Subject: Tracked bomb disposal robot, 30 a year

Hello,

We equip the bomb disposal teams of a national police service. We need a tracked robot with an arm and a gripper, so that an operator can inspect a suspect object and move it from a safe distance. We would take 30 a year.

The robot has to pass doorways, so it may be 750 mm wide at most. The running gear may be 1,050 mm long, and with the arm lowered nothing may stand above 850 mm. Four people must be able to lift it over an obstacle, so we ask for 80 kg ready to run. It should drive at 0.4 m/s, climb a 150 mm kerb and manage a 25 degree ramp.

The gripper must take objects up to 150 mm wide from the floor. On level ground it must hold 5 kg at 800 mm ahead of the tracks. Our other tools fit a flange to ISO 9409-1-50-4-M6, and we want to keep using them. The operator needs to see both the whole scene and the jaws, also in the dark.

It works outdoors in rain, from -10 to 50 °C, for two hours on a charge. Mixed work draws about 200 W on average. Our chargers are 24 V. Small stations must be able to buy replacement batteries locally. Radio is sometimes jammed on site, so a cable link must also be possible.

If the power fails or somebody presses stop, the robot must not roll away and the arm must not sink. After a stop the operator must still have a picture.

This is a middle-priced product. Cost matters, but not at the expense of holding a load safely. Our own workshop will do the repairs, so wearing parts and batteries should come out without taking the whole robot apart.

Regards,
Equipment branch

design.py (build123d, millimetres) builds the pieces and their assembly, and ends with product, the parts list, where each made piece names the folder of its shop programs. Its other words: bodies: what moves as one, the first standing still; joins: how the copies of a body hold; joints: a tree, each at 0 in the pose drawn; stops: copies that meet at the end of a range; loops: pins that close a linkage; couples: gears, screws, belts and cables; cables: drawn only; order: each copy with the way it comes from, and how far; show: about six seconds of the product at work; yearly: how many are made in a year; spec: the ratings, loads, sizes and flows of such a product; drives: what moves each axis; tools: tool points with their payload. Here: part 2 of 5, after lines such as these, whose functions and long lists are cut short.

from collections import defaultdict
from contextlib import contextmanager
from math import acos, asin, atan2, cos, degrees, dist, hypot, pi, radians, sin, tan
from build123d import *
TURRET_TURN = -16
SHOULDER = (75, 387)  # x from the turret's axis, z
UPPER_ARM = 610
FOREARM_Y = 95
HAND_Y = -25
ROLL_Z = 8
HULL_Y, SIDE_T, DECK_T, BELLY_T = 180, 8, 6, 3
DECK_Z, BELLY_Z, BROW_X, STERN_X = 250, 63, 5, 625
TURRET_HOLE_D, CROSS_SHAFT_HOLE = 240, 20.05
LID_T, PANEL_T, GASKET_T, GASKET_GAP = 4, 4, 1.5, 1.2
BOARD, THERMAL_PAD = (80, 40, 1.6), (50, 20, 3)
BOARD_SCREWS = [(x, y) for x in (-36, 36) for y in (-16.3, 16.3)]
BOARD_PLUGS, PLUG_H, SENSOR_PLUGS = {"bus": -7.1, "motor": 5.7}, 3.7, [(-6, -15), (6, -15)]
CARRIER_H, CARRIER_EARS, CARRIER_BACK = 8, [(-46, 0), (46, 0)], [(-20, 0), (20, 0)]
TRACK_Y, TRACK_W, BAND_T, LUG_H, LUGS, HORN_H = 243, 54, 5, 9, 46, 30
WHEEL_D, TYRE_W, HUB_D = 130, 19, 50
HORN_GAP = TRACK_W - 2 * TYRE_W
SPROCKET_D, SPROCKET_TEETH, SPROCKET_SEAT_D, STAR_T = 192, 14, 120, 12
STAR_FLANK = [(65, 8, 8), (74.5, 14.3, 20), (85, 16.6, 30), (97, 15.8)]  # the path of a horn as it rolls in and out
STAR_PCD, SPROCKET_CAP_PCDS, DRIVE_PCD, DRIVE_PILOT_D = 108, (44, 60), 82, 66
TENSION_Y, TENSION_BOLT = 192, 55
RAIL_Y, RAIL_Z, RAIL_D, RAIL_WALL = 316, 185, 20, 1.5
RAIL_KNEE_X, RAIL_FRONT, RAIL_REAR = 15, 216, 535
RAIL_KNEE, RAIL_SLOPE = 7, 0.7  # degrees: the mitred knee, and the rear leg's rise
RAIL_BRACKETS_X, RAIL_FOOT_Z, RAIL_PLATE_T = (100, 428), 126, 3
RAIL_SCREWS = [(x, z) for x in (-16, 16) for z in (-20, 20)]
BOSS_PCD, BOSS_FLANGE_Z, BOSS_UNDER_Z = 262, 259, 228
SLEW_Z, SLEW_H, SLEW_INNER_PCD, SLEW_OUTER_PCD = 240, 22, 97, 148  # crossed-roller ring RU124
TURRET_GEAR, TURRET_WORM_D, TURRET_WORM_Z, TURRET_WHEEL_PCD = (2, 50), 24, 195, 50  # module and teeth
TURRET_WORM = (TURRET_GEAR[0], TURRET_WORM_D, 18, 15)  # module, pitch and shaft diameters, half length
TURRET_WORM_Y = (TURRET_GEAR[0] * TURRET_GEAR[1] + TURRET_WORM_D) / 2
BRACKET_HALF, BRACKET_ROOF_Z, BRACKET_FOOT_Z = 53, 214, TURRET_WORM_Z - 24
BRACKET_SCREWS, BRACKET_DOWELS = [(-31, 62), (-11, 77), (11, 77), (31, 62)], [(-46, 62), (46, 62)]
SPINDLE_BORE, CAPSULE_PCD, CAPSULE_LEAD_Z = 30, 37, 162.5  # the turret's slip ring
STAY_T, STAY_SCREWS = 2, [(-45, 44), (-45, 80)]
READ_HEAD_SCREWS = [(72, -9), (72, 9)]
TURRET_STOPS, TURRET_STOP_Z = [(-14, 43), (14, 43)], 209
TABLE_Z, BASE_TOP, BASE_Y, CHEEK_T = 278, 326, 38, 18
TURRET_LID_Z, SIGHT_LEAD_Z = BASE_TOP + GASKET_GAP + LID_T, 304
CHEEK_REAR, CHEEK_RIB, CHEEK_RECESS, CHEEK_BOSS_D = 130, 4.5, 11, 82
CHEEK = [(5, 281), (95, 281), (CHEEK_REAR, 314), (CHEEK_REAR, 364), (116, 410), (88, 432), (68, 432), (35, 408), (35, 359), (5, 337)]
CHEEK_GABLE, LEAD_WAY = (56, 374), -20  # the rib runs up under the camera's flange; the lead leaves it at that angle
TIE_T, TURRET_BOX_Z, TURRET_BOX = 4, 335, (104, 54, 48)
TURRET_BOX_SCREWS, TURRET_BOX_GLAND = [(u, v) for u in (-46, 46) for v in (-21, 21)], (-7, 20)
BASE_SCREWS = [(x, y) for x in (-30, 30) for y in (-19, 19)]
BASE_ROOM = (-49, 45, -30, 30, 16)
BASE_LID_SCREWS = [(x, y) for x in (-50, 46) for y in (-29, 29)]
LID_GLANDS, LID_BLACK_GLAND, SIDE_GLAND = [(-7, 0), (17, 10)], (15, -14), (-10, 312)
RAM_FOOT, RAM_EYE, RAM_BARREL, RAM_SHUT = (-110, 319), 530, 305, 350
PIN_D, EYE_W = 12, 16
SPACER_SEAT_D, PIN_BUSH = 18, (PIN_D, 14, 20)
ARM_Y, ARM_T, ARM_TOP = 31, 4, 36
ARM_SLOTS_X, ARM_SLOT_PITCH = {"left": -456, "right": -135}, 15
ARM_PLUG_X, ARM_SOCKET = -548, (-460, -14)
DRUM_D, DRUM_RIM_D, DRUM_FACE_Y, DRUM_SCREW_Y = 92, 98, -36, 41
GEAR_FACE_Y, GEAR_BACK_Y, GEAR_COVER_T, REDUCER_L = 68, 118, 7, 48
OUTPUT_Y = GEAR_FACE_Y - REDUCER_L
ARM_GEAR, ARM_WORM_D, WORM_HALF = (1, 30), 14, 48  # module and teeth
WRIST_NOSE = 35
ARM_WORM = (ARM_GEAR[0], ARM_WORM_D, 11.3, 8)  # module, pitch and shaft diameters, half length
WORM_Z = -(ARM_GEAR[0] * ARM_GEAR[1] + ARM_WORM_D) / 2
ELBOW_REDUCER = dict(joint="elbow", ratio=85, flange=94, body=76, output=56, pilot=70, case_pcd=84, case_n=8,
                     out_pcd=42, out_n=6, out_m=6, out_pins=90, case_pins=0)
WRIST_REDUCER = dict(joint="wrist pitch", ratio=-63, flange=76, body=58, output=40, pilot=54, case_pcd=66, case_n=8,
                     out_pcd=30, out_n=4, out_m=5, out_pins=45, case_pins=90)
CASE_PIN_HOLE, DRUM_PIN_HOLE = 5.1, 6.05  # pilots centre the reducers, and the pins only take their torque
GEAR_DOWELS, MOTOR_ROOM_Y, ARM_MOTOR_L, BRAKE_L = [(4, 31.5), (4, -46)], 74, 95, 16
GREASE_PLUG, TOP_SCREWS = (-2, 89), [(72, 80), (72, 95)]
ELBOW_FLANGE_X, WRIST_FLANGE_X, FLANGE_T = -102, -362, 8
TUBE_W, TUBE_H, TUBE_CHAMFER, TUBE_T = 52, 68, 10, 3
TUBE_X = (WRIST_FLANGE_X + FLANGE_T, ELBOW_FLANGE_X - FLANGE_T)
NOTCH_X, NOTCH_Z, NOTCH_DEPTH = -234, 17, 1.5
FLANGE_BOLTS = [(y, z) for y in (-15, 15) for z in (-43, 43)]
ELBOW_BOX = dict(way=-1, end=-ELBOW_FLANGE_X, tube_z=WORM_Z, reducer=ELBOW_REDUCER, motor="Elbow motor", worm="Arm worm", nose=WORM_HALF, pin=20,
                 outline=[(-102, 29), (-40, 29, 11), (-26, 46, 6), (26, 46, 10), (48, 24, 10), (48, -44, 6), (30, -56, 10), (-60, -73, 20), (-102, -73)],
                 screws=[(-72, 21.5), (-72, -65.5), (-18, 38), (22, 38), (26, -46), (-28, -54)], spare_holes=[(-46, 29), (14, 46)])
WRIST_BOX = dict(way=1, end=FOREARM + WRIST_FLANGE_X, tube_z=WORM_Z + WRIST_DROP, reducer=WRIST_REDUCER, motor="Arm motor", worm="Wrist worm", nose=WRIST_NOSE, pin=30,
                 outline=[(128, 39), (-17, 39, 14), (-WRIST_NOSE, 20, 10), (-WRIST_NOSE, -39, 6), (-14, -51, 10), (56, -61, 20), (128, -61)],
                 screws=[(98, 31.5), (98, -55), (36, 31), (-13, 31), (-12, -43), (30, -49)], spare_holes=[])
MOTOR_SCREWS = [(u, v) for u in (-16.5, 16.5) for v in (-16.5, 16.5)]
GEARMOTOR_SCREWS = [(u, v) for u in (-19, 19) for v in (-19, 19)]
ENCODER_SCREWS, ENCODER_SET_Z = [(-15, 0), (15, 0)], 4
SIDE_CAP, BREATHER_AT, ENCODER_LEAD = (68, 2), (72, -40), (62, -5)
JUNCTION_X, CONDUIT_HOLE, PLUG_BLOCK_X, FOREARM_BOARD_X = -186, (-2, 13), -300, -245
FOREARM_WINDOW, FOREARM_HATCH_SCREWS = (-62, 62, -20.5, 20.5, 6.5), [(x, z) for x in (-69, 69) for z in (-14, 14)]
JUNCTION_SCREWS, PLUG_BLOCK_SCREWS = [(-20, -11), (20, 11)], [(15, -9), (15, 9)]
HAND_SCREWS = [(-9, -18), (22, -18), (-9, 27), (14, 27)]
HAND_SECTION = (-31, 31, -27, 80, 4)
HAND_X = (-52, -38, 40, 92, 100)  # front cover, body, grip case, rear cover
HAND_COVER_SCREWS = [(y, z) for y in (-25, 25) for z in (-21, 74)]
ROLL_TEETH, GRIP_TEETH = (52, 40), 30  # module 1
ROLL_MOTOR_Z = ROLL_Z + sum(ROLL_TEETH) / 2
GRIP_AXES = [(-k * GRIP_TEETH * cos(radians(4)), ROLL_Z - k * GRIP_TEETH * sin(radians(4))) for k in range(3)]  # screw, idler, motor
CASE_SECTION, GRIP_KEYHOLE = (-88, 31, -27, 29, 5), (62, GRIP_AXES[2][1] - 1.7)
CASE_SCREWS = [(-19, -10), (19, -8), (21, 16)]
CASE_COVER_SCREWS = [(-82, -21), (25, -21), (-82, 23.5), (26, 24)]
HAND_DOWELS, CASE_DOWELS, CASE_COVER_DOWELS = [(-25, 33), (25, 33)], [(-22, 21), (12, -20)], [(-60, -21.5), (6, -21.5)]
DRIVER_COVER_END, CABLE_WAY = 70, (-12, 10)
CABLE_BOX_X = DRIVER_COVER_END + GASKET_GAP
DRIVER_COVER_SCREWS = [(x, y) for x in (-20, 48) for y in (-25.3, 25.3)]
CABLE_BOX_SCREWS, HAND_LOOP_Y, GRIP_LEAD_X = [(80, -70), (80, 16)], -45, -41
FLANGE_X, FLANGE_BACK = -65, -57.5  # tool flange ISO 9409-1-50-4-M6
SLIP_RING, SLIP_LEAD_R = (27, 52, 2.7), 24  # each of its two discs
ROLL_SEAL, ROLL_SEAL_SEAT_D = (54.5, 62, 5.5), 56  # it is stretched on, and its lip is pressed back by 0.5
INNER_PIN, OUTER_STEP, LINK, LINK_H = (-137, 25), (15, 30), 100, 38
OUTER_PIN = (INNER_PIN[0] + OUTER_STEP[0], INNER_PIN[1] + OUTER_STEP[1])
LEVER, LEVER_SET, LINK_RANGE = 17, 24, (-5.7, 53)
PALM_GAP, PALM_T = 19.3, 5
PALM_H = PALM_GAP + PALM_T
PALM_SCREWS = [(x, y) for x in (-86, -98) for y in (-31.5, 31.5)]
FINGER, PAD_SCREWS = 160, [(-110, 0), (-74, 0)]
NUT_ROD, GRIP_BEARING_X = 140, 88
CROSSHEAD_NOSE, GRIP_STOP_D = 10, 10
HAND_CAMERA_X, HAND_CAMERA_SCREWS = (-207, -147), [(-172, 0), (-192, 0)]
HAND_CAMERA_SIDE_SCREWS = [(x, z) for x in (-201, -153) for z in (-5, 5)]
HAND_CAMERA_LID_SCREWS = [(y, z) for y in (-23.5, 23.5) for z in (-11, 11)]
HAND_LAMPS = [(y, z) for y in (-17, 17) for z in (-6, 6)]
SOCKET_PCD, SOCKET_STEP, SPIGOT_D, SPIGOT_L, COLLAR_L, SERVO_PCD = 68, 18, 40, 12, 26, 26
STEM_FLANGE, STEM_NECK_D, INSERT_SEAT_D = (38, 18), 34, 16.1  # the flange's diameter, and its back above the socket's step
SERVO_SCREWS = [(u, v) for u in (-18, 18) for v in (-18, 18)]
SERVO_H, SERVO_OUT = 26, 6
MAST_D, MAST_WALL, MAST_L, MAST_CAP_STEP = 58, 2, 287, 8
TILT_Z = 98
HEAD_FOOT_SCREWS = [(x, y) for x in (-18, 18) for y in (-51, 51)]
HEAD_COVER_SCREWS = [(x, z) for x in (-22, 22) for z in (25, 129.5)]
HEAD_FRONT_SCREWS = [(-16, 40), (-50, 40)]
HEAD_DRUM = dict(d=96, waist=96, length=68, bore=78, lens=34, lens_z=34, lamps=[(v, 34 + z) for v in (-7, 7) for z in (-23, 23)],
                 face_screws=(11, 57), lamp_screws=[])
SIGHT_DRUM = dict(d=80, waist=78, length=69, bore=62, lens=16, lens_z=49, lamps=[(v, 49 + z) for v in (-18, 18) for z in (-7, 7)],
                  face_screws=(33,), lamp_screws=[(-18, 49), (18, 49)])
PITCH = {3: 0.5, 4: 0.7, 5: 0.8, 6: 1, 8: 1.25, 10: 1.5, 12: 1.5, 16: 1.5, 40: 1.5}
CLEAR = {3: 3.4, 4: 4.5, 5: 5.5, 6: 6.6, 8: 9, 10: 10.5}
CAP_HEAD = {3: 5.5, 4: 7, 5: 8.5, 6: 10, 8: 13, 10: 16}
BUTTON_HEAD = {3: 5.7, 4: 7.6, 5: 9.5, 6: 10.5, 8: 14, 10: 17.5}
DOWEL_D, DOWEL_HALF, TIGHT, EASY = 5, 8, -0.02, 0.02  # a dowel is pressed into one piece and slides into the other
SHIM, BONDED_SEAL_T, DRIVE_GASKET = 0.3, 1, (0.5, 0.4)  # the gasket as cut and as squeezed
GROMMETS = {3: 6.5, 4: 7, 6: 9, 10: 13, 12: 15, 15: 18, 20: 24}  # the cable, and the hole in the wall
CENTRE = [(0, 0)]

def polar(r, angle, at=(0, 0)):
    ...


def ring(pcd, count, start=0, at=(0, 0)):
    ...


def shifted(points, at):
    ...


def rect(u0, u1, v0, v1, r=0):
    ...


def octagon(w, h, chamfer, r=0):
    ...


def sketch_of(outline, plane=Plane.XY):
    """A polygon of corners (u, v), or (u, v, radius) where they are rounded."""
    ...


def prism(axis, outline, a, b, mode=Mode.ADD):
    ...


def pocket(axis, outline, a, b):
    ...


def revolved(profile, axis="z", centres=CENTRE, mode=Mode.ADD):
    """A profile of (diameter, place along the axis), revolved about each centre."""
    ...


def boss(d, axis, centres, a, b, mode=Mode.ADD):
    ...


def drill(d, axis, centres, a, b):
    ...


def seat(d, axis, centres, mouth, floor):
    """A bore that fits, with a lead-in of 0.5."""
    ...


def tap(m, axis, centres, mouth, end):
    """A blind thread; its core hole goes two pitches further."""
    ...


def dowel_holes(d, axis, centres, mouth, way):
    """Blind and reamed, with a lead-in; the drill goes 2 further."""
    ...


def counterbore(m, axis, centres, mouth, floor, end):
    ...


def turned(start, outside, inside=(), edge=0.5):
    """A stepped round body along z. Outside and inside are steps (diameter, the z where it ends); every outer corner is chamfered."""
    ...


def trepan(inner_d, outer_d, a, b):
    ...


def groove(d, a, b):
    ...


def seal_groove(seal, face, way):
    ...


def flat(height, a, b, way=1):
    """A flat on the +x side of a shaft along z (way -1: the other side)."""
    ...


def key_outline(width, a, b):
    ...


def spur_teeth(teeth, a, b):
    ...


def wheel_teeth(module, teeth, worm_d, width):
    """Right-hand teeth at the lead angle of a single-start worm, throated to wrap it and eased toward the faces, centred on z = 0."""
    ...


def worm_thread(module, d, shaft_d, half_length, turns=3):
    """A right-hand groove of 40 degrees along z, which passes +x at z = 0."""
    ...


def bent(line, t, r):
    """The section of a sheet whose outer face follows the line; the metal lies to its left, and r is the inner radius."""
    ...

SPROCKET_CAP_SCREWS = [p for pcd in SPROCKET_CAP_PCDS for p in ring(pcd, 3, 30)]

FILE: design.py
def make_sprocket_star():
    half, tooth = HORN_GAP / 2, STAR_T / 2
    with BuildPart() as star:
        turned(-half - 10, [(SPROCKET_SEAT_D, -half), (126, -tooth), (SPROCKET_D, tooth), (126, half)], [(96, 2), (70, half)], edge=0)
        with BuildSketch(Plane.XY.offset(-half)):
            with PolarLocations(0, SPROCKET_TEETH, -90):
                add(sketch_of([(x, -y, *r) for x, y, *r in STAR_FLANK] + STAR_FLANK[::-1]))
        extrude(amount=HORN_GAP, mode=Mode.SUBTRACT)
        tap(5, "z", ring(STAR_PCD, 6, 0), half, half - 14)
    return star.part


def make_sprocket_disc():
    with BuildPart() as disc:
        turned(HORN_GAP / 2, [(SPROCKET_D, TRACK_W / 2)], [(SPROCKET_SEAT_D + 0.1, TRACK_W / 2)], edge=0)
        with BuildSketch(Plane.XY.offset(HORN_GAP / 2)):
            with PolarLocations(SPROCKET_D / 2, SPROCKET_TEETH):
                SlotOverall(12, 9)
        extrude(amount=TYRE_W, mode=Mode.SUBTRACT)
        trepan(132, 170, HORN_GAP / 2, TRACK_W / 2 - 6)
    return disc.part


def make_sprocket_cap():
    with BuildPart() as cap:
        turned(-3, [(35.8, 0), (96, 8)], edge=1)
        counterbore(3, "z", SPROCKET_CAP_SCREWS, 8, 5, 0)
    return cap.part


def rail_tube(length):
    """A tube along x that is mitred at the knee, x = 0."""
    with BuildPart() as tube:
        with BuildSketch(Plane.YZ.offset(-RAIL_D)):
            Circle(RAIL_D / 2)
            Circle(RAIL_D / 2 - RAIL_WALL, mode=Mode.SUBTRACT)
        extrude(amount=RAIL_D + length)
        split(bisect_by=Plane.YZ.rotated((0, RAIL_KNEE / 2, 0)))
    return tube.part


def make_rail():
    return rail_tube(RAIL_REAR)


def make_rail_nose():
    return rail_tube(RAIL_FRONT)


def make_rail_plug():
    with BuildPart() as plug:
        turned(-8, [(RAIL_D - 2 * RAIL_WALL - 0.2, 0), (RAIL_D, 3)], [(CLEAR[6], 3)], edge=1)
    return plug.part


def make_rail_bracket():
    """It dips under the horns of the upper run, which is lowest with the idlers down."""
    root, tip = HULL_Y + RAIL_PLATE_T, RAIL_Z - 3
    with BuildPart() as bracket:
        prism("z", [(root, 98), (283, 98, 48), (RAIL_Y + 16, tip, 1.5), (RAIL_Y - 22, tip, 3), (267, 134, 18), (212, 134, 30), (root, 150)], 0, RAIL_PLATE_T)
        drill(RAIL_D + 0.1, "z", [(RAIL_Y, RAIL_Z)], 0, RAIL_PLATE_T)
    return bracket.part


def make_rail_foot():
    with BuildPart() as foot:
        prism("z", rect(-26, 26, -30, 30, 5), 0, RAIL_PLATE_T)
        drill(7, "z", RAIL_SCREWS, 0, RAIL_PLATE_T)
    return foot.part


def clevis_pin(d, grip, groove_d, clip):
    with BuildPart() as pin:
        turned(-grip - clip - d / 4, [(d - 0.04, 0), (d + 4, 2.5)])
        groove(groove_d, -grip - clip - 0.05, -grip)
    return pin.part


def make_long_pin():
    return clevis_pin(PIN_D, 2 * ARM_Y + 0.4, 9, 1.1)


def make_foot_pin():
    return clevis_pin(PIN_D, 44.4, 9, 1.1)


def make_short_pin():
    return clevis_pin(PIN_D, 30.4, 9, 1.1)


SPACER_Y = EYE_W / 2 + 0.2


def make_pin_spacer():
    """Pressed into its plate from inside; the actuator's pin turns in its bush."""
    with BuildPart() as spacer:
        turned(SPACER_Y, [(22, ARM_Y - ARM_T), (SPACER_SEAT_D + 0.03, ARM_Y)], [(PIN_BUSH[1], ARM_Y)])
    return spacer.part


# ================================================================ Turret
def make_turret_boss():
    with BuildPart() as body:
        turned(BOSS_UNDER_Z, [(176, DECK_Z - 4), (TURRET_HOLE_D - 0.5, DECK_Z), (284, BOSS_FLANGE_Z), (176, 268.5)], [(130, SLEW_Z), (165.1, 268.5)], edge=1)
        trepan(186, 230, DECK_Z - 4, BOSS_FLANGE_Z - 6)
        seal_groove("Deck O-ring", DECK_Z, 1)
        drill(CLEAR[6], "z", ring(BOSS_PCD, 8), DECK_Z, BOSS_FLANGE_Z)
        drill(5, "z", ring(SLEW_OUTER_PCD, 10), SLEW_Z, BOSS_UNDER_Z)
        drill(6, "z", BRACKET_SCREWS, BOSS_UNDER_Z, SLEW_Z)
        seat(6 + EASY, "z", BRACKET_DOWELS, BOSS_UNDER_Z, SLEW_Z)
        tap(3, "z", READ_HEAD_SCREWS, BOSS_UNDER_Z, BOSS_UNDER_Z + 7)
    return body.part


def make_turret_spindle():
    wheel_top, ring_top = TURRET_WORM_Z + 9, SLEW_Z + SLEW_H
    with BuildPart() as spindle:
        turned(wheel_top - 6, [(37.96, wheel_top), (62, 224), (66, SLEW_Z + 1), (80, ring_top), (112, ring_top + 1), (150, 270), (182, TABLE_Z), (43.9, TABLE_Z + 3)],
               [(SPINDLE_BORE, TABLE_Z + 3)], edge=1)
        tap(3, "z", ring(CAPSULE_PCD, 3), TABLE_Z + 3, TABLE_Z - 5)
        tap(5, "z", ring(TURRET_WHEEL_PCD, 6), wheel_top, wheel_top + 9)
        tap(5, "z", ring(SLEW_INNER_PCD, 10, 18), ring_top, ring_top + 10)
        tap(6, "z", BASE_SCREWS, TABLE_Z, TABLE_Z - 12)
        seal_groove("Spigot O-ring", TABLE_Z, -1)
        drill(7.98, "y", [(0, TURRET_STOP_Z)], 0, -40)
    return spindle.part


def make_turret_wheel():
    with BuildPart() as wheel:
        wheel_teeth(*TURRET_GEAR, TURRET_WORM_D, 18)
        seat(38, "z", CENTRE, 9, -9)
        drill(78, "z", CENTRE, -9, 0)
        drill(CLEAR[5], "z", ring(TURRET_WHEEL_PCD, 6, TURRET_TURN - 90), 0, 9)
    return wheel.part


def make_turret_worm():
    with BuildPart() as worm:
        turned(-49, [(15, -40), (TURRET_WORM[2], 40), (15, 49)], [(0, 18), (8, 49)])
        drill(4, "x", [(0, 28)], 0, -9)
        worm_thread(*TURRET_WORM)
    return worm.part


def make_worm_bracket():
    worm = (TURRET_WORM_Y, TURRET_WORM_Z)
    with BuildPart() as bracket:
        prism("x", rect(worm[0] - 24, worm[0] + 24, BRACKET_FOOT_Z, BOSS_UNDER_Z), -BRACKET_HALF, BRACKET_HALF)
        pocket("z", rect(-37, 37, 0, 100), BRACKET_FOOT_Z, BRACKET_ROOF_Z)
        for way in (-1, 1):
            seat(32, "x", [worm], way * BRACKET_HALF, 0)
        drill(CLEAR[6], "z", BRACKET_SCREWS, BRACKET_ROOF_Z, BOSS_UNDER_Z)
        drill(6 + TIGHT, "z", TURRET_STOPS, BRACKET_ROOF_Z, BOSS_UNDER_Z)
        dowel_holes(6 + TIGHT, "z", BRACKET_DOWELS, BOSS_UNDER_Z, -1)
        tap(3, "z", STAY_SCREWS, BRACKET_FOOT_Z, BRACKET_FOOT_Z + 9)
        tap(4, "x", shifted(GEARMOTOR_SCREWS, worm), BRACKET_HALF, BRACKET_HALF - 8)
        tap(3, "x", ring(40, 3, 90, worm), -BRACKET_HALF, 8 - BRACKET_HALF)
    return bracket.part


def make_slip_ring_stay():  # its fork keeps the rotor from turning
    with BuildPart() as stay:
        prism("z", [(-51, 86, 4), (-51, 30, 10), (-14, -8, 3), (14, -8, 3), (14, 16, 6), (-14, 16, 10), (-39, 41, 10), (-39, 86, 4)], 0, STAY_T)
        pocket("z", rect(-6.2, 6.2, -12, 9, 2), 0, STAY_T)
        drill(CLEAR[3], "z", STAY_SCREWS, 0, STAY_T)
    return stay.part


def bearing_cap(bore, spigot, pcd):
    with BuildPart() as cap:
        turned(-spigot, [(bore - 0.1, 0), (pcd + 7, 3)], [(bore - 4, 0), (0, 3)])
        drill(CLEAR[3], "z", ring(pcd, 3), 0, 3)
    return cap.part


def make_turret_worm_cap():
    return bearing_cap(32, 3.8, 40)


def make_turret_base():
    x, z = RAM_FOOT
    with BuildPart() as base:
        prism("z", [(96, -BASE_Y), (96, BASE_Y), (-56, BASE_Y, 4), (-78, 22, 11), (x - 15, 22), (x - 15, -22), (-78, -22, 11), (-56, -BASE_Y, 4)], TABLE_Z, z + 14)
        pocket("y", [(100, BASE_TOP), (x + 22, BASE_TOP), (x + 22, 340), (100, 340)], -40, 40)
        prism("y", [(100, 270), (-84, 270), (-84, 288, 7), (x + 2, 296, 10), (x - 14, z - 10, 10), (x - 14, z + 14, 13), (100, z + 14)], -40, 40, Mode.INTERSECT)
        pocket("z", rect(x - 30, x + 20, -EYE_W / 2 - 0.2, EYE_W / 2 + 0.2, 6.5), TABLE_Z, 340)
        for side in (-1, 1):
            pocket("y", rect(-87, -59, 295, 318, 6.5), side * BASE_Y, side * 17)
        pocket("z", rect(*BASE_ROOM), BASE_TOP, TABLE_Z + 10)
        pocket("z", rect(56, 120, -30, 30, 11), BASE_TOP, TABLE_Z + 10)
        seat(44, "z", CENTRE, TABLE_Z, TABLE_Z + 10)
        drill(CLEAR[6], "z", BASE_SCREWS, TABLE_Z, TABLE_Z + 10)
        tap(3, "z", BASE_LID_SCREWS, BASE_TOP, BASE_TOP - 8)
        seat(PIN_D, "y", [RAM_FOOT], -22, 22)
        drill(12, "y", [SIDE_GLAND], -BASE_Y, BASE_Y)
        drill(GROMMETS[4], "x", [(0, SIGHT_LEAD_Z)], 40, 60)
    return base.part


def cheek(side):
    """The outer face is recessed inside a rib, which rises as a gable to the bearing's boss."""
    inner, outer = side * BASE_Y, side * (BASE_Y + CHEEK_T)
    with BuildPart() as plate:
        prism("y", [CHEEK[0], *((*corner, 5) for corner in CHEEK[1:])], inner, outer)
        with BuildSketch(Plane.XZ.offset(-outer)) as recess:
            Polygon(*CHEEK[:3], (CHEEK_REAR, 356), (SHOULDER[0], 356), CHEEK_GABLE, CHEEK[-1], align=None)
            offset(amount=-CHEEK_RIB, kind=Kind.INTERSECTION)
            with Locations(SHOULDER):
                Circle(CHEEK_BOSS_D / 2, mode=Mode.SUBTRACT)
            fillet(recess.vertices(), 5)
        extrude(amount=side * CHEEK_RECESS, mode=Mode.SUBTRACT)
        seat(42, "y", [SHOULDER], inner, inner + side * 12)
        drill(36, "y", [SHOULDER], inner, outer)
        if side < 0:
            tap(4, "y", ring(SOCKET_PCD, 4, 45, SHOULDER), outer, outer + 8)
            with BuildSketch(Plane.XZ.offset(-outer)):  # way for the camera's lead
                with Locations(polar(35, LEAD_WAY, SHOULDER)):
                    Rectangle(70, 10, rotation=LEAD_WAY)
            extrude(amount=-6, mode=Mode.SUBTRACT)
        else:
            tap(3, "y", ring(54, 3, 90, SHOULDER), outer, outer - 8)
    return plate.part


def make_cheek_left():
    return cheek(-1)


def make_cheek_right():
    return cheek(1)


def turret_box_outline(inset=0, r=5):
    u, v = (size / 2 - inset for size in TURRET_BOX[:2])
    return rect(-u, u, -v, v, r)


def make_cheek_tie():  # joins the cheeks' backs, and is the floor of the camera's junction box
    with BuildPart() as tie:
        prism("z", turret_box_outline(), 0, TIE_T)
        drill(GROMMETS[4], "z", CENTRE, 0, TIE_T)
        drill(3, "z", TURRET_BOX_SCREWS, 0, TIE_T)
    return tie.part


def make_turret_box():
    width, _, depth = TURRET_BOX
    with BuildPart() as box:
        prism("z", turret_box_outline(), 0, depth)
        fillet(box.faces().sort_by(Axis.Z)[-1].edges(), 2)
        pocket("z", turret_box_outline(3, 23), 0, depth - 2.5)
        counterbore(3, "z", TURRET_BOX_SCREWS, depth, 26.5, 0)
        drill(12, "x", [TURRET_BOX_GLAND], -width / 2, 10 - width / 2)
    return box.part


def make_encoder_plate():
    with BuildPart() as plate:
        turned(-3, [(35.9, 0), (62, 4)], [(9, 4)])
        drill(CLEAR[3], "z", ring(54, 3), 0, 4)
        drill(3, "z", ENCODER_SCREWS, 4, -3)
    return plate.part


def turret_lid_blank(t):
    prism("z", rect(-56, 52, -35, 35, 6), 0, t)
    drill(CLEAR[3], "z", BASE_LID_SCREWS, 0, t)


def make_turret_lid():
    with BuildPart() as lid:
        turret_lid_blank(LID_T)
        drill(16, "z", LID_GLANDS, 0, LID_T)
        drill(12, "z", [LID_BLACK_GLAND], 0, LID_T)
    return lid.part


def make_turret_lid_gasket():
    with BuildPart() as gasket:
        turret_lid_blank(GASKET_T)
        pocket("z", rect(*BASE_ROOM), 0, GASKET_T)
    return gasket.part


# ================================================================ Upper arm
def arm_plate(side):
    with BuildPart() as plate:
        prism("z", [(30, ARM_TOP, 29), (-UPPER_ARM, ARM_TOP), (-UPPER_ARM, -38), (-488, -38, 20), (-455, -31, 20), (-175, -31, 12),
                    (-150, -57, 4), (-138, -57, 4), (-100, -31, 20), (30, -30, 29)], 0, ARM_T)
        drill(DRUM_D, "z", [(-UPPER_ARM, 0)], 0, ARM_T)
        drill(44.2, "z", CENTRE, 0, ARM_T)
        drill(SPACER_SEAT_D, "z", [(-RAM_EYE, 0)], 0, ARM_T)
        with BuildSketch(Pos(ARM_SLOTS_X[side], 0)):
            with GridLocations(ARM_SLOT_PITCH, 0, 3, 1):
                SlotOverall(38, ARM_T, rotation=90)
            for way in (-1, 1):
                with BuildLine(mode=Mode.PRIVATE) as bow:
                    ThreePointArc((way * 33, -15), (way * 50, 0), (way * 33, 15))
                SlotArc(bow.edge(), ARM_T)
        extrude(amount=ARM_T, mode=Mode.SUBTRACT)
        if side == "right":
            drill(12, "z", [ARM_SOCKET], 0, ARM_T)
    return plate.part


def make_arm_plate_left():
    return arm_plate("left")


def make_arm_plate_right():
    return arm_plate("right")


def make_arm_back():
    with BuildPart() as strip:
        prism("z", rect(33 - UPPER_ARM, 0, ARM_T - ARM_Y, ARM_Y - ARM_T), 0, ARM_T)
        drill(16, "z", [(ARM_PLUG_X, 0)], 0, ARM_T)
    return strip.part


def make_arm_throat():
    with BuildPart() as strip:
        prism("z", rect(31 - UPPER_ARM, -492, ARM_T - ARM_Y, ARM_Y - ARM_T), 0, ARM_T)
        pocket("z", rect(-556, -460, -17, 17, 16), 0, ARM_T)
    return strip.part


def make_arm_tie():
    with BuildPart() as strip:
        prism("z", rect(-10, 10, ARM_T - ARM_Y, ARM_Y - ARM_T), 0, ARM_T)
    return strip.part


def make_arm_rest():
    with BuildPart() as tab:
        prism("z", [(-20, 0), (-20, -20, 3), (20, -20, 3), (20, 0)], 0, ARM_T)
    return tab.part


def make_shoulder_hub():
    end = BASE_Y - 0.2
    with BuildPart() as hub:
        turned(-end, [(26, -35), (44, 35), (26, end)], [(20, end)])
        drill(8, "x", CENTRE, 0, 22)
    return hub.part


def make_shoulder_pin():
    with BuildPart() as pin:
        turned(-50, [(19.99, 52), (4, 68)])
        flat(8.5, -7, 7)
    return pin.part


def output_pins(reducer):
    return ring(reducer["out_pcd"], 2, reducer["out_pins"])


def make_elbow_drum():
    r = ELBOW_REDUCER
    with BuildPart() as drum:
        turned(DRUM_FACE_Y, [(DRUM_RIM_D, 45)], [(58, 8), (4, OUTPUT_Y), (r["output"] + 0.04, OUTPUT_Y + 3), (r["body"] + 4, 45)])
        groove(DRUM_D, -ARM_Y, 37)
        drill(CLEAR[6], "z", ring(r["out_pcd"], r["out_n"]), 8, OUTPUT_Y)
        seat(DRUM_PIN_HOLE, "z", output_pins(r), OUTPUT_Y, 8)
        for axis in "xy":
            drill(3, axis, [(0, DRUM_SCREW_Y)], -DRUM_D, DRUM_D)
        tap(4, "z", ring(SOCKET_PCD, 4, 45), DRUM_FACE_Y, DRUM_FACE_Y + 8)
        drill(7, "x", [(0, -10)], 0, DRUM_D)
    return drum.part


# ================================================================ Forearm, with the elbow's and the wrist's gearing
def gear_housing(way, end, tube_z, reducer, nose, outline, screws, spare_holes, **_):
    """The joint's axis is y. The motor lies on the side given by way, toward the forearm's tube."""
    worm = (FOREARM_Y, WORM_Z)
    top, crown = outline[0][1], max(corner[1] for corner in outline)
    with BuildPart() as housing:
        prism("y", outline, GEAR_FACE_Y, GEAR_BACK_Y)
        pocket("y", rect(*sorted((way * (12 - nose), way * (WORM_HALF - 12))), -36, 24, 8.5), GEAR_BACK_Y, 82)
        pocket("y", rect(way * WORM_HALF, way * (end - 10), min(tube_z - 36, WORM_Z - 27.5), tube_z + 36, 6.5), GEAR_BACK_Y, MOTOR_ROOM_Y)
        pocket("x", rect(worm[0] - 20.5, worm[0] + 20.5, worm[1] - 20.5, worm[1] + 20.5, 4.5), way * end, way * (end - 10))
        for side, face in ((-way, nose), (way, WORM_HALF)):
            seat(19, "x", [worm], side * face, side * (face - 18))
        seat(19, "y", CENTRE, 82, 77)
        drill(15, "y", CENTRE, 77, GEAR_FACE_Y)
        seat(reducer["pilot"], "y", CENTRE, GEAR_FACE_Y, GEAR_FACE_Y + 3.5)
        dowel_holes(DOWEL_D + TIGHT, "y", ring(reducer["case_pcd"], 2, reducer["case_pins"]), GEAR_FACE_Y, 1)
        dowel_holes(DOWEL_D + TIGHT, "y", GEAR_DOWELS, GEAR_BACK_Y, -1)
        drill(19, "y", [(way * SIDE_CAP[0], SIDE_CAP[1])], GEAR_FACE_Y, MOTOR_ROOM_Y)
        tap(3, "y", ring(26, 3, -90, (way * SIDE_CAP[0], SIDE_CAP[1])), GEAR_FACE_Y, MOTOR_ROOM_Y)
        tap(4, "y", ring(reducer["case_pcd"], reducer["case_n"], 22.5), GEAR_FACE_Y, GEAR_FACE_Y + 8)
        tap(3, "x", shifted(MOTOR_SCREWS, worm), way * WORM_HALF, way * (WORM_HALF - 7))
        tap(3, "x", ring(26, 3, 90, worm), -way * nose, -way * (nose - 8))
        tap(6, "x", shifted(FLANGE_BOLTS, (FOREARM_Y, tube_z)), way * end, way * (end - 14))
        tap(4, "y", screws, GEAR_BACK_Y, GEAR_BACK_Y - 10)
        tap(4, "z", [(way * x, y) for x, y in TOP_SCREWS], top, top - 9)
        drill(6, "z", [GREASE_PLUG], crown, 20)
        for x, z in spare_holes:
            tap(3, "z", [(x, GREASE_PLUG[1] + y) for y in (-6, 9)], z, z - 6)
        tap(4, "y", [(way * 88, -40), (way * 64, -58)], GEAR_FACE_Y, GEAR_FACE_Y + 3.5)
    return housing.part


def make_elbow_housing():
    return gear_housing(**ELBOW_BOX)


def make_wrist_housing():
    return gear_housing(**WRIST_BOX)


def gear_cover(box):
    outer, breather = GEAR_BACK_Y + GEAR_COVER_T, (box["way"] * BREATHER_AT[0], BREATHER_AT[1])
    with BuildPart() as cover:
        prism("y", box["outline"], GEAR_BACK_Y, outer)
        seat(19, "y", CENTRE, GEAR_BACK_Y, GEAR_BACK_Y + 5)
        drill(15, "y", CENTRE, GEAR_BACK_Y, outer)
        counterbore(4, "y", box["screws"], outer, outer - 4, GEAR_BACK_Y)
        seat(DOWEL_D + EASY, "y", GEAR_DOWELS, GEAR_BACK_Y, outer)
        drill(3, "y", ENCODER_SCREWS, GEAR_BACK_Y, outer)
        drill(GROMMETS[3], "y", [(box["way"] * ENCODER_LEAD[0], ENCODER_LEAD[1])], GEAR_BACK_Y, outer)
        drill(14, "y", [breather], GEAR_BACK_Y, outer)
        drill(3, "y", shifted(ENCODER_SCREWS, breather), GEAR_BACK_Y, outer)
    return cover.part


def make_elbow_cover():
    return gear_cover(ELBOW_BOX)


def make_wrist_cover():
    return gear_cover(WRIST_BOX)


def make_desiccant_cap():
    with BuildPart() as cap:
        turned(0, [(42, 24)], [(22, 20), (0, 24)], edge=1)
        counterbore(3, "z", ENCODER_SCREWS, 24, 20, 0)
    return cap.part


def make_bearing_cap():
    return bearing_cap(19, 2.8, 26)


def joint_worm(nose):
    """The motor drives its +z end; the other ends under the cap on the housing's nose."""
    with BuildPart() as worm:
        turned(3 - nose, [(10, 8 - nose), (ARM_WORM[2], 40), (10, 45)], [(0, 23), (4, 45)], edge=0.3)
        drill(3, "y", [(0, 29)], 0, 6)
        worm_thread(*ARM_WORM)
    return worm.part


def make_arm_worm():
    return joint_worm(WORM_HALF)


def make_wrist_worm():
    return joint_worm(WRIST_NOSE)


def make_arm_wheel():
    with BuildPart() as wheel:
        wheel_teeth(*ARM_GEAR, ARM_WORM_D, 8)
        turned(0, [(20, 16), (12.5, 22.8)], edge=0.3)
        seat(10, "z", CENTRE, -4, 23)
        drill(4, "x", [(0, 10)], 0, 10)
    return wheel.part


def make_input_shaft():
    with BuildPart() as shaft:
        turned(46, [(9.99, 82), (12.5, FOREARM_Y - 4), (9.99, GEAR_BACK_Y + 5)], [(CLEAR[5], GEAR_BACK_Y + 5)], edge=0.3)
        flat(4.2, 46, 68)
        flat(4.2, FOREARM_Y + 5, FOREARM_Y + 15)
    return shaft.part


ENCODER_SHAFT = 128


def make_encoder_shaft():
    with BuildPart() as shaft:
        turned(0, [(4, ENCODER_SHAFT)], edge=0.4)
    return shaft.part


SHELL_LINE = [(0, -TUBE_H / 2), *[p[:2] for p in octagon(TUBE_W, TUBE_H, TUBE_CHAMFER)[:4]], (0, TUBE_H / 2)]


TUBE_HOLES_X = (JUNCTION_X, PLUG_BLOCK_X - 2)


def forearm_shell():
    with BuildPart() as shell:
        prism("x", bent(SHELL_LINE, TUBE_T, TUBE_T), *TUBE_X)
    return shell.part


def make_forearm_shell_left():
    with BuildPart() as shell:
        add(forearm_shell())
        drill(GROMMETS[15], "y", [(x, 0) for x in TUBE_HOLES_X], 0, TUBE_W)
        drill(3, "y", [(x, -z) for x, z in shifted(JUNCTION_SCREWS, (JUNCTION_X, 0)) + shifted(PLUG_BLOCK_SCREWS, (PLUG_BLOCK_X, 0))], 0, TUBE_W)
        for way in (-1, 1):  # shallow, so that the tube stays closed
            pocket("y", [(NOTCH_X, way * (NOTCH_Z - 2), 4.5), (NOTCH_X + 18, way * (NOTCH_Z + 14)), (NOTCH_X - 18, way * (NOTCH_Z + 14))][::way],
                   TUBE_W, TUBE_W / 2 - NOTCH_DEPTH)
    return shell.part


def make_forearm_shell_right():
    with BuildPart() as shell:
        add(forearm_shell())
        pocket("y", [(FOREARM_BOARD_X + x, z, r) for x, z, r in rect(*FOREARM_WINDOW)], TUBE_W / 4, TUBE_W)
        drill(3, "y", shifted(FOREARM_HATCH_SCREWS, (FOREARM_BOARD_X, 0)), 0, TUBE_W)
    return shell.part


def make_forearm_hatch():  # the driver board comes out on it, to be plugged in
    with BuildPart() as hatch:
        prism("z", rect(-76, 76, -24, 24, 5), 0, TUBE_T)
        drill(CLEAR[3], "z", FOREARM_HATCH_SCREWS, 0, TUBE_T)
        drill(CLEAR[4], "z", CARRIER_BACK, 0, TUBE_T)
    return hatch.part


def make_forearm_flange():
    with BuildPart() as flange:
        prism("z", rect(-27, 27, -51, 51, 3), 0, FLANGE_T)
        pocket("z", octagon(46, 62, 7.5, 3), 0, FLANGE_T)
        drill(CLEAR[6], "z", FLANGE_BOLTS, 0, FLANGE_T)
    return flange.part


def make_forearm_gusset():
    with BuildPart() as gusset:
        prism("z", [(0, 0), (32, 0), (32, 2), (2, 16), (0, 16)], 0, 4)
    return gusset.part


def make_junction_box():
    with BuildPart() as box:
        prism("z", rect(-26, 26, -17, 17, 4), 0, 26)
        fillet(box.faces().sort_by(Axis.Z)[-1].edges(), 2)
        pocket("z", rect(-17, 17, -13, 13, 8), 0, 23)
        counterbore(3, "z", JUNCTION_SCREWS, 26, 21, 0)
        drill(GROMMETS[12], "x", [CONDUIT_HOLE], 26, 10)
    return box.part


def make_plug_block():
    with BuildPart() as block:
        prism("y", [(-24, 0), (22, 0), (22, 14, 2), (2, 26, 2), (-24, 26, 2)], -16, 16)
        pocket("z", rect(-15, 9, -12, 12, 6), 0, 19)
        counterbore(3, "z", PLUG_BLOCK_SCREWS, 26, 12, 0)
        drill(12, "x", [(0, 12.5)], -24, -14)
    return block.part


def make_wrist_drum():
    r = WRIST_REDUCER
    face = HAND_Y + HAND_SECTION[1]
    with BuildPart() as drum:
        turned(face, [(74, 45)], [(4, OUTPUT_Y), (r["output"] + 0.04, OUTPUT_Y + 3), (r["body"] + 8, 45)])
        counterbore(5, "z", ring(r["out_pcd"], r["out_n"]), face, face + 6, OUTPUT_Y)
        tap(5, "z", [(x, -z) for x, z in HAND_SCREWS], face, face + 10.5)
        seat(6 + EASY, "z", output_pins(r), OUTPUT_Y, face)
    return drum.part

# ================================================================ Hand
ROLL_AXIS, ROLL_MOTOR = [(0, ROLL_Z)], [(0, ROLL_MOTOR_Z)]
HAND_BOARD_Z = HAND_SECTION[2] - 13
ROLL_LEAD = (BOARD_PLUGS["motor"], HAND_BOARD_Z + BOARD[2] + PLUG_H)


def make_hand_body():
    _, front, rear, *_ = HAND_X
    left, right, under, top, _ = HAND_SECTION
    with BuildPart() as body:
        prism("x", rect(*HAND_SECTION), front, rear)
        drill(56, "x", ROLL_AXIS, front, -16)
        drill(45, "x", ROLL_MOTOR, front, -16)
        drill(30, "x", ROLL_AXIS, -16, rear)
        seat(35, "x", ROLL_AXIS, rear, rear - 10.2)
        drill(41, "x", ROLL_MOTOR, rear, -10)
        seat(22, "x", ROLL_MOTOR, -10, -16)
        drill(CLEAR[4], "x", ring(32, 4, 45, ROLL_MOTOR[0]), -16, -10)
        drill(9, "z", [(-22, 0)], top, ROLL_MOTOR_Z)
        counterbore(5, "y", HAND_SCREWS, left, left + 6, right)
        dowel_holes(6 + EASY, "y", [(x, -z) for x, z in output_pins(WRIST_REDUCER)], right, -1)
        dowel_holes(DOWEL_D + TIGHT, "x", HAND_DOWELS, front, 1)
        dowel_holes(DOWEL_D + TIGHT, "x", CASE_DOWELS, rear, -1)
        pocket("x", rect(-25, 18, -10, 22, 8.5), -16, 20)
        tap(4, "x", HAND_COVER_SCREWS, front, front + 8)
        tap(4, "x", CASE_SCREWS, rear, rear - 10)
        tap(3, "z", DRIVER_COVER_SCREWS[:2], under, under + 8)
        pocket("z", rect(-13, 3, 7.5, 21.5, 4.5), under, under + 5)  # room for the board's regulator
    return body.part


def make_hand_cover():
    face, back = HAND_X[:2]
    with BuildPart() as cover:
        prism("x", rect(*HAND_SECTION), face, back)
        boss(ROLL_SEAL_SEAT_D, "x", ROLL_AXIS, FLANGE_BACK + 1, face)
        drill(SLIP_RING[1] + 1, "x", ROLL_AXIS, FLANGE_BACK, face)
        seat(42, "x", ROLL_AXIS, back, back - 12)
        drill(36, "x", ROLL_AXIS, face, back)
        pocket("z", rect(face + 3, back + 8, -4, 4, 3.5), HAND_SECTION[2], -15)  # way for the slip ring's lead
        drill(3.5, "x", [(0, ROLL_Z - SLIP_LEAD_R)], face, face + 5)
        counterbore(4, "x", HAND_COVER_SCREWS, face, face + 4.5, back)
        dowel_holes(DOWEL_D + EASY, "x", HAND_DOWELS, back, -1)
    return cover.part


def make_roll_shaft():
    with BuildPart() as shaft:
        turned(FLANGE_X, [(63, FLANGE_BACK), (26, -50), (19.99, 30), (17, 39.5)], [(31.5, FLANGE_X + 4), (12.1, 39.5)])
        groove(19, -17.8, -16.5)  # circlip DIN 471
        drill(6, "z", ring(50, 4, 45), FLANGE_X, FLANGE_BACK)
        drill(5.98, "z", [(25, 0)], FLANGE_X, FLANGE_BACK)
        drill(GROMMETS[3], "z", [(-SLIP_LEAD_R, 0)], FLANGE_X, FLANGE_BACK)
        pocket("x", key_outline(3.97, -35, -21), 7.8, 15)
    return shaft.part


def make_roll_gear():
    with BuildPart() as gear:
        spur_teeth(ROLL_TEETH[0], -36, -26)
        turned(-38, [(26, -30), (32, -18)], edge=0.3)
        seat(20, "z", CENTRE, -38, -18)
        pocket("z", rect(0, 12, -2, 2), -38, -18)
        drill(4, "x", [(0, -22)], 0, -16)
    return gear.part


def make_roll_pinion():
    with BuildPart() as gear:
        spur_teeth(ROLL_TEETH[1], -36, -26)
        turned(-30, [(20, -18)], edge=0.3)
        seat(8, "z", CENTRE, -18, -36)
        pocket("z", rect(0, 5.2, -1, 1), -36, -18)
        drill(4, "x", [(0, -22)], 0, -10)
    return gear.part


def make_grip_case():
    front, rear = HAND_X[2:4]
    screw, idler, motor = GRIP_AXES
    under = CASE_SECTION[2]
    with BuildPart() as case:
        prism("x", rect(*CASE_SECTION), front, rear)
        pocket("x", rect(-81, 27, -16, 26, 14), rear, 56)
        seat(30, "x", [screw], 56, 47)
        drill(25, "x", [screw], 47, front)
        seat(8, "x", [idler], 56, front)
        seat(32, "x", [motor], front, 56)
        drill(CLEAR[4], "x", CASE_SCREWS, 56, front)
        drill(5.5, "y", [GRIP_KEYHOLE], CASE_SECTION[0], -75)
        tap(4, "x", shifted(GEARMOTOR_SCREWS, motor), front, front + 8)
        tap(3, "x", CASE_COVER_SCREWS, rear, rear - 8)
        dowel_holes(DOWEL_D + EASY, "x", CASE_DOWELS, front, 1)
        dowel_holes(DOWEL_D + TIGHT, "x", CASE_COVER_DOWELS, rear, -1)
        tap(3, "z", DRIVER_COVER_SCREWS[2:] + CABLE_BOX_SCREWS, under, under + 8)
    return case.part


def make_grip_cover():
    face, back = HAND_X[3:]
    with BuildPart() as cover:
        prism("x", rect(*CASE_SECTION), face, back)
        boss(35, "x", ROLL_AXIS, GRIP_BEARING_X, face)
        seat(30, "x", ROLL_AXIS, GRIP_BEARING_X, GRIP_BEARING_X + 9)
        drill(25, "x", ROLL_AXIS, face, back - 2)
        counterbore(3, "x", CASE_COVER_SCREWS, back, back - 3, face)
        seat(DOWEL_D + EASY, "x", CASE_COVER_DOWELS, face, back)
    return cover.part


def make_grip_gear():
    with BuildPart() as gear:
        spur_teeth(GRIP_TEETH, 66, 74)
        turned(58, [(18, 70)], edge=0.3)
        seat(8, "z", CENTRE, 58, 74)
        drill(4, "x", [(0, 62)], 0, 9)
    return gear.part


def make_gear_stud():
    with BuildPart() as stud:
        turned(44, [(7.96, 74.2), (13, 77)], edge=0.3)
    return stud.part


def make_grip_screw():
    with BuildPart() as screw:
        turned(10, [(8, 45), (10, 56), (14, 58), (7.98, GRIP_BEARING_X + 8.5)])
        groove(6.2, 42, 45)
        flat(3.3, 58.5, 66.5)
    return screw.part


def make_grip_sleeve():
    with BuildPart() as sleeve:
        turned(74 + SHIM, [(14, GRIP_BEARING_X), (10, GRIP_BEARING_X + 8.5)], [(8, GRIP_BEARING_X + 8.5)], edge=0.3)
    return sleeve.part


def make_nut_rod():
    with BuildPart() as rod:
        turned(-10, [(8, 0), (12, NUT_ROD)])
        groove(6.2, -2, 0)
        tap(8, "z", CENTRE, NUT_ROD, NUT_ROD - 28)
    return rod.part


def make_crosshead():
    with BuildPart() as head:
        prism("x", rect(-14, 14, -16, 16), -CROSSHEAD_NOSE, 24)
        pocket("x", rect(-20, 20, -7.2, 7.2), -CROSSHEAD_NOSE, 14)
        for way in (-1, 1):
            pocket("y", rect(-3.03, 3.03, -20, 20), way * 14, way * 4.5)
        drill(8, "x", CENTRE, 14, 24)
    return head.part


def make_driver_cover():
    under = HAND_SECTION[2]
    with BuildPart() as cover:
        prism("z", rect(-50, DRIVER_COVER_END, -29, 29, 5), under, under - 18)
        pocket("z", rect(-45, 65, -21.5, 21.5, 5.5), under, under - 13)
        pocket("z", rect(-22, 42, -21.5, 21.5, 5.5), under, HAND_BOARD_Z - THERMAL_PAD[2])
        pocket("z", rect(-31, 51, -12.5, 12.5, 4.5), under, HAND_BOARD_Z - THERMAL_PAD[2])
        drill(3, "z", shifted(BOARD_SCREWS, (10, 0)), under - 13, under - 18)
        drill(CLEAR[3], "z", DRIVER_COVER_SCREWS, under, under - 18)
        pocket("z", rect(60, 75, *CABLE_WAY), under, under - 13)
        drill(GROMMETS[3], "y", [(GRIP_LEAD_X, ROLL_LEAD[1])], -29, -15)
    return cover.part


def make_cable_box():
    under = HAND_SECTION[2]
    with BuildPart() as box:
        prism("z", rect(CABLE_BOX_X, 100, -76, 22, 3), under, under - 24)
        pocket("z", rect(CABLE_BOX_X + 3, 97, -65, 11, 5.5), under, under - 21)
        pocket("z", rect(65, 85, *CABLE_WAY), under, under - 13)
        drill(GROMMETS[10], "x", [(HAND_LOOP_Y, HAND_BOARD_Z)], CABLE_BOX_X, CABLE_BOX_X + 3)
        drill(GROMMETS[3], "x", [ROLL_LEAD], 100, 90)
        counterbore(3, "z", CABLE_BOX_SCREWS, under - 24, under - 19, under)
    return box.part


def make_cable_box_gasket():
    under = HAND_SECTION[2]
    with BuildPart() as gasket:
        prism("z", rect(CABLE_WAY[0] - 8, CABLE_WAY[1] + 8, under - 18, under), 0, GASKET_T)
        pocket("z", rect(*CABLE_WAY, HAND_BOARD_Z, under), 0, GASKET_T)
    return gasket.part


# ================================================================ Gripper
def make_palm_block():
    with BuildPart() as block:
        prism("x", rect(-38, 38, -28, 28, 8), -80, FLANGE_X)
        boss(31.46, "x", CENTRE, FLANGE_X, FLANGE_X + 3)
        for way in (-1, 1):
            prism("x", rect(way * 25, way * 38, -PALM_GAP, PALM_GAP), -104, -80)
        drill(14, "x", CENTRE, -80, FLANGE_X + 3)
        pocket("x", rect(-3.05, 3.05, 21.5, 35, 3), FLANGE_X, FLANGE_X - 7)
        pocket("x", rect(-5.5, 5.5, -40, 5.5 - SLIP_LEAD_R, 5), FLANGE_X, -80)  # way for the camera's lead
        counterbore(6, "x", ring(50, 4, 45), -80, -74, FLANGE_X)
        for way in (-1, 1):
            tap(5, "z", PALM_SCREWS, way * PALM_GAP, way * (PALM_GAP - 9))
    return block.part


def crosshead_x(spread):
    return INNER_PIN[0] - LEVER * sin(radians(spread - LEVER_SET))


GRIP_STOP_AT = (crosshead_x(LINK_RANGE[1]) - CROSSHEAD_NOSE - GRIP_STOP_D / 2, 0)


def make_grip_stop():  # the crosshead meets it at full opening
    with BuildPart() as post:
        turned(-PALM_H, [(5.98, -PALM_GAP), (GRIP_STOP_D, PALM_GAP), (5.98, PALM_H)], edge=0.3)
    return post.part


def make_palm_plate():
    """The camera hangs under the lower plate; a key reaches its screws through the same holes in the upper one."""
    half = [(-80, 38), (-102, 40, 8), (-114, 66, 9), (-132, 64, 9), (-216, 12, 6)]
    with BuildPart() as plate:
        prism("z", half + [(x, -y, *r) for x, y, *r in half[::-1]], 0, PALM_T)
        drill(6, "z", [(x, way * y) for x, y in (INNER_PIN, OUTER_PIN) for way in (-1, 1)] + [GRIP_STOP_AT], 0, PALM_T)
        drill(CLEAR[5], "z", PALM_SCREWS, 0, PALM_T)
        drill(CLEAR[4], "z", HAND_CAMERA_SCREWS, 0, PALM_T)
    return plate.part


def link_bar(open_side):
    prism("z", rect(-LINK - 7, 7, -7, 7, 6.9), -LINK_H / 2, LINK_H / 2)
    pocket("y", rect(12 - LINK, -18, -14, 14, 8.5), open_side * 7, open_side * -3)  # toward the other link


def make_outer_link():
    with BuildPart() as link:
        link_bar(-1)
        seat(8, "z", [(0, 0), (-LINK, 0)], LINK_H / 2, -LINK_H / 2)
    return link.part


def make_inner_link():
    lever = LEVER_SET - 90
    with BuildPart() as link:
        link_bar(1)
        with BuildSketch():
            with Locations(polar(LEVER / 2, lever)):
                SlotCenterToCenter(LEVER, 13, rotation=lever)
            add(sketch_of([(0, 0), (-14, 0), (-14, -7), (-4, -7, 5.5), polar(6.5, lever - 90, polar(LEVER, lever))]))
        extrude(amount=7, both=True)
        seat(8, "z", [(0, 0), (-LINK, 0)], LINK_H / 2, -LINK_H / 2)
        seat(5.98, "z", [polar(LEVER, lever)], 7, -7)
    return link.part


def finger_side(height):
    return [(30, -height), (30, height), (30 - FINGER, height), (-FINGER, 12, 3), (-FINGER, -12, 3), (30 - FINGER, -height)]


def make_finger():
    with BuildPart() as finger:
        prism("z", [(7, -9, 8), (27, 39, 8), (-6, 39, 10), (-124, 10, 10), (-FINGER, 0), (-FINGER, -9)], -PALM_H, PALM_H)
        prism("y", finger_side(PALM_H), -10, 40, Mode.INTERSECT)
        pocket("y", rect(-122, -18, -19.5, 19.5, 8.5), 40, -2)
        pocket("y", rect(3, 40, -PALM_GAP, PALM_GAP, 4.5), -10, 40)
        pocket("y", rect(-12, 40, -PALM_GAP, PALM_GAP, 4.5), -10, 18)
        drill(6, "z", [(0, 0), OUTER_STEP], -PALM_H, PALM_H)
        drill(CLEAR[4], "y", PAD_SCREWS[:1], -9, -2)
        drill(4, "y", PAD_SCREWS[1:], -9, -2)
    return finger.part


def make_finger_pad():
    teeth = [p for x in range(6 - FINGER, -24, 8) for p in ((x, 6), (x + 2, 4.5), (x + 4, 6))]
    with BuildPart() as pad:
        prism("y", [(-FINGER, 0), (-FINGER, 6), *teeth, (-18, 6), (-18, 0)], -23, 23)
        prism("z", finger_side(23), 0, 6, Mode.INTERSECT)
        revolved([(0, 0), (4.5, 0), (4.5, 2.5), (10, 2.5), (10, 6), (0, 6)], "z", PAD_SCREWS, Mode.SUBTRACT)
    return pad.part


def make_hand_camera_case():
    front, rear = HAND_CAMERA_X
    with BuildPart() as case:
        prism("x", rect(-28, 28, -16, 16, 3), front, rear)
        pocket("x", rect(-20, 20, -12.5, 10, 8.5), rear, front + 10)
        drill(16.1, "x", CENTRE, front, front + 10)
        drill(8.1, "x", HAND_LAMPS, front, front + 4)
        drill(2.5, "x", HAND_LAMPS, front, front + 10)
        drill(4, "z", HAND_CAMERA_SCREWS, 16, 10)
        tap(3, "x", HAND_CAMERA_LID_SCREWS, rear, rear - 8)
        for side in (-1, 1):
            tap(3, "y", HAND_CAMERA_SIDE_SCREWS, side * 28, side * 22)
    return case.part


def make_hand_camera_lid():
    with BuildPart() as lid:
        prism("z", rect(-28, 28, -16, 16, 3), 0, 4)
        drill(CLEAR[3], "z", HAND_CAMERA_LID_SCREWS, 0, 4)
        drill(12, "z", CENTRE, 0, 4)
    return lid.part


# ================================================================ Mast and cameras
KEY_PINS = ring(SERVO_PCD, 3, 60)[:2]  # they go in one way only


def threaded_spigot(step):
    """The run-out of the thread M40 x 1.5 above that step, and the holes for a stem's key pins."""
    groove(SPIGOT_D - 2.4, step, step + 2.5)
    dowel_holes(4 + EASY, "z", KEY_PINS, step + SPIGOT_L, -1)


def make_accessory_socket():
    end = SOCKET_STEP + SPIGOT_L
    with BuildPart() as socket:
        turned(0, [(80, 6), (58, SOCKET_STEP), (SPIGOT_D, end)], [(30, SOCKET_STEP), (INSERT_SEAT_D, end)], edge=1)
        threaded_spigot(SOCKET_STEP)
        drill(CLEAR[4], "z", ring(SOCKET_PCD, 4, 45), 0, 6)
        seal_groove("Spigot O-ring", 0, 1)
    return socket.part


COLLAR_THREAD = (1, SPIGOT_L + 2)


def make_lock_collar():
    """A union nut M40 x 1.5; its lip draws the stem's flange onto the spigot's face."""
    with BuildPart() as collar:
        turned(COLLAR_THREAD[0], [(62, 13), (50, COLLAR_L - 1)],
               [(SPIGOT_D, COLLAR_THREAD[1]), (SPIGOT_D - PITCH[SPIGOT_D], STEM_FLANGE[1]), (STEM_NECK_D + 0.2, COLLAR_L - 1)], edge=0.4)
        drill(20, "z", ring(74, 6, 30), 0, 13)
    return collar.part


def make_plug_stem():
    with BuildPart() as stem:
        turned(SPIGOT_L, [STEM_FLANGE, (STEM_NECK_D, COLLAR_L)], [(INSERT_SEAT_D, COLLAR_L)], edge=0.3)
        drill(CLEAR[4], "z", ring(SERVO_PCD, 3), SPIGOT_L, COLLAR_L)
        drill(BUTTON_HEAD[4] + 0.3, "z", ring(SERVO_PCD, 3), SPIGOT_L, SPIGOT_L + 3)
        seat(4 + TIGHT, "z", KEY_PINS, SPIGOT_L, COLLAR_L)
    return stem.part


def make_mast_tube():
    with BuildPart() as tube:
        turned(0, [(MAST_D, MAST_L - 8)], [(MAST_D - 2 * MAST_WALL, MAST_L - 8)], edge=0)
    return tube.part


def make_mast_plug():
    with BuildPart() as plug:
        turned(-6, [(MAST_D - 2 * MAST_WALL - 0.3, 0), (MAST_D, 4)], [(14, 4)])
        drill(4, "z", ring(SERVO_PCD, 3), -6, 4)
    return plug.part


def make_mast_cap():
    end = MAST_CAP_STEP + SPIGOT_L
    with BuildPart() as cap:
        turned(0, [(60, 6), (48, MAST_CAP_STEP), (SPIGOT_D, end)], [(INSERT_SEAT_D, end)], edge=0.8)
        threaded_spigot(MAST_CAP_STEP)
        counterbore(4, "z", ring(SERVO_PCD, 3), end, 12, 0)
    return cap.part


def make_head_foot():
    with BuildPart() as foot:
        prism("z", rect(-27, 27, -56, 56, 8), 1, 17)
        pocket("z", rect(-24, 24, -45, 45, 6.5), 17, SERVO_OUT)
        drill(38, "z", CENTRE, 1, SERVO_OUT)
        drill(3, "z", SERVO_SCREWS, 1, SERVO_OUT)
        counterbore(3, "z", HEAD_FOOT_SCREWS, 1, 7, 17)
    return foot.part


def make_head_body():
    with BuildPart() as body:
        prism("z", [(-30, -67), (30, -67), (30, 70, 8), (-30, 70, 8)], 17, 48)
        prism("y", [(-30, 30), (30, 30), (30, 135, 6), (-30, 135, 6)], -67, -6)
        pocket("z", rect(-25, 25, -45, 45, 6.5), 17, 44)
        pocket("y", rect(-25, 25, 36, 124, 6.5), -67, -11)
        drill(38, "y", [(0, TILT_Z)], -11, -6)
        drill(3, "y", shifted(SERVO_SCREWS, (0, TILT_Z)), -11, -6)
        tap(3, "z", HEAD_FOOT_SCREWS, 17, 24)
        tap(3, "y", HEAD_COVER_SCREWS, -67, -59)
        drill(3, "x", HEAD_FRONT_SCREWS, -30, -22)
    return body.part


def make_head_cover():
    with BuildPart() as cover:
        prism("z", [(-30, 17), (30, 17), (30, 135, 6), (-30, 135, 6)], 0, 3)
        drill(CLEAR[3], "z", HEAD_COVER_SCREWS, 0, 3)
    return cover.part


def lamp_floor(d, offset):
    return round((d * d / 4 - (abs(offset) + 4) ** 2) ** 0.5 - 3)


def camera_drum(d, waist, length, bore, lens, lens_z, lamps, face_screws, lamp_screws):
    """A cup on a servo's flange; the lens looks along +x."""
    with BuildPart() as drum:
        turned(0, [(waist, 27), (d, length)] if waist < d else [(d, length)], [(14, 5), (bore, length)], edge=1)
        drill(CLEAR[4], "z", ring(SERVO_PCD, 3), 0, 5)
        tap(3, "z", ring((d + bore) / 2, 3, 60), length, length - 8)
        drill(lens + 0.1, "x", [(0, lens_z)], 0, d)
        for lamp in lamps:
            drill(8.1, "x", [lamp], lamp_floor(d, lamp[0]), d)
        for screw in lamp_screws:
            drill(4.5, "x", [screw], lamp_floor(d, screw[0]) + 4, d)
        drill(2.5, "x", lamps, 0, d)
        drill(3, "x", [(0, z) for z in face_screws] + lamp_screws, 0, d)
    return drum.part


def drum_cover(d, bore, **_):
    with BuildPart() as cover:
        turned(-2, [(bore - 0.2, 0), (d, 3)], edge=1)
        drill(CLEAR[3], "z", ring((d + bore) / 2, 3, 60), 0, 3)
    return cover.part


def make_head_drum():
    return camera_drum(**HEAD_DRUM)


def make_head_drum_cover():
    return drum_cover(**HEAD_DRUM)


def make_sight_drum():
    return camera_drum(**SIGHT_DRUM)


def make_sight_drum_cover():
    return drum_cover(**SIGHT_DRUM)


def make_sight_housing():
    with BuildPart() as housing:
        turned(0, [(80, 38)], [(14, 7), (64, 38)], edge=1)
        drill(4, "z", ring(SERVO_PCD, 3), 0, 7)
        drill(3, "z", SERVO_SCREWS, 0, 7)
    return housing.part


# ================================================================ Bought parts
def hexagon(flats):
    return ring(flats / cos(radians(30)), 6)


def make_cap_screw(m, length):
    with BuildPart() as screw:
        turned(-length, [(m, 0), (CAP_HEAD[m], m)], edge=0.1 * m)
        pocket("z", hexagon(0.8 * m), m, 0.45 * m)
    return screw.part


def make_button_screw(m, length):
    head = BUTTON_HEAD[m]
    with BuildPart() as screw:
        revolved([(0, -length), (m, -length), (m, 0), (head, 0), (0.92 * head, 0.22 * m), (0.42 * head, 0.55 * m), (0, 0.55 * m)])
        pocket("z", hexagon(0.6 * m), m, 0.2 * m)
    return screw.part


def make_set_screw(m, length):
    with BuildPart() as screw:
        turned(-length, [(m, 0)], edge=0.1 * m)
        pocket("z", hexagon(m / 2), 0, -0.4 * length)
    return screw.part


def make_tension_bolt():
    with BuildPart() as bolt:
        boss(6, "z", CENTRE, -TENSION_BOLT, 0)
        prism("z", hexagon(10), 0, 4)
    return bolt.part


def make_nut(m, flats, height, insert=0):
    with BuildPart() as nut:
        prism("z", hexagon(flats), 0, height)
        if insert:
            boss(flats - 2, "z", CENTRE, height, height + insert)
        drill(m, "z", CENTRE, 0, height + insert)
    return nut.part
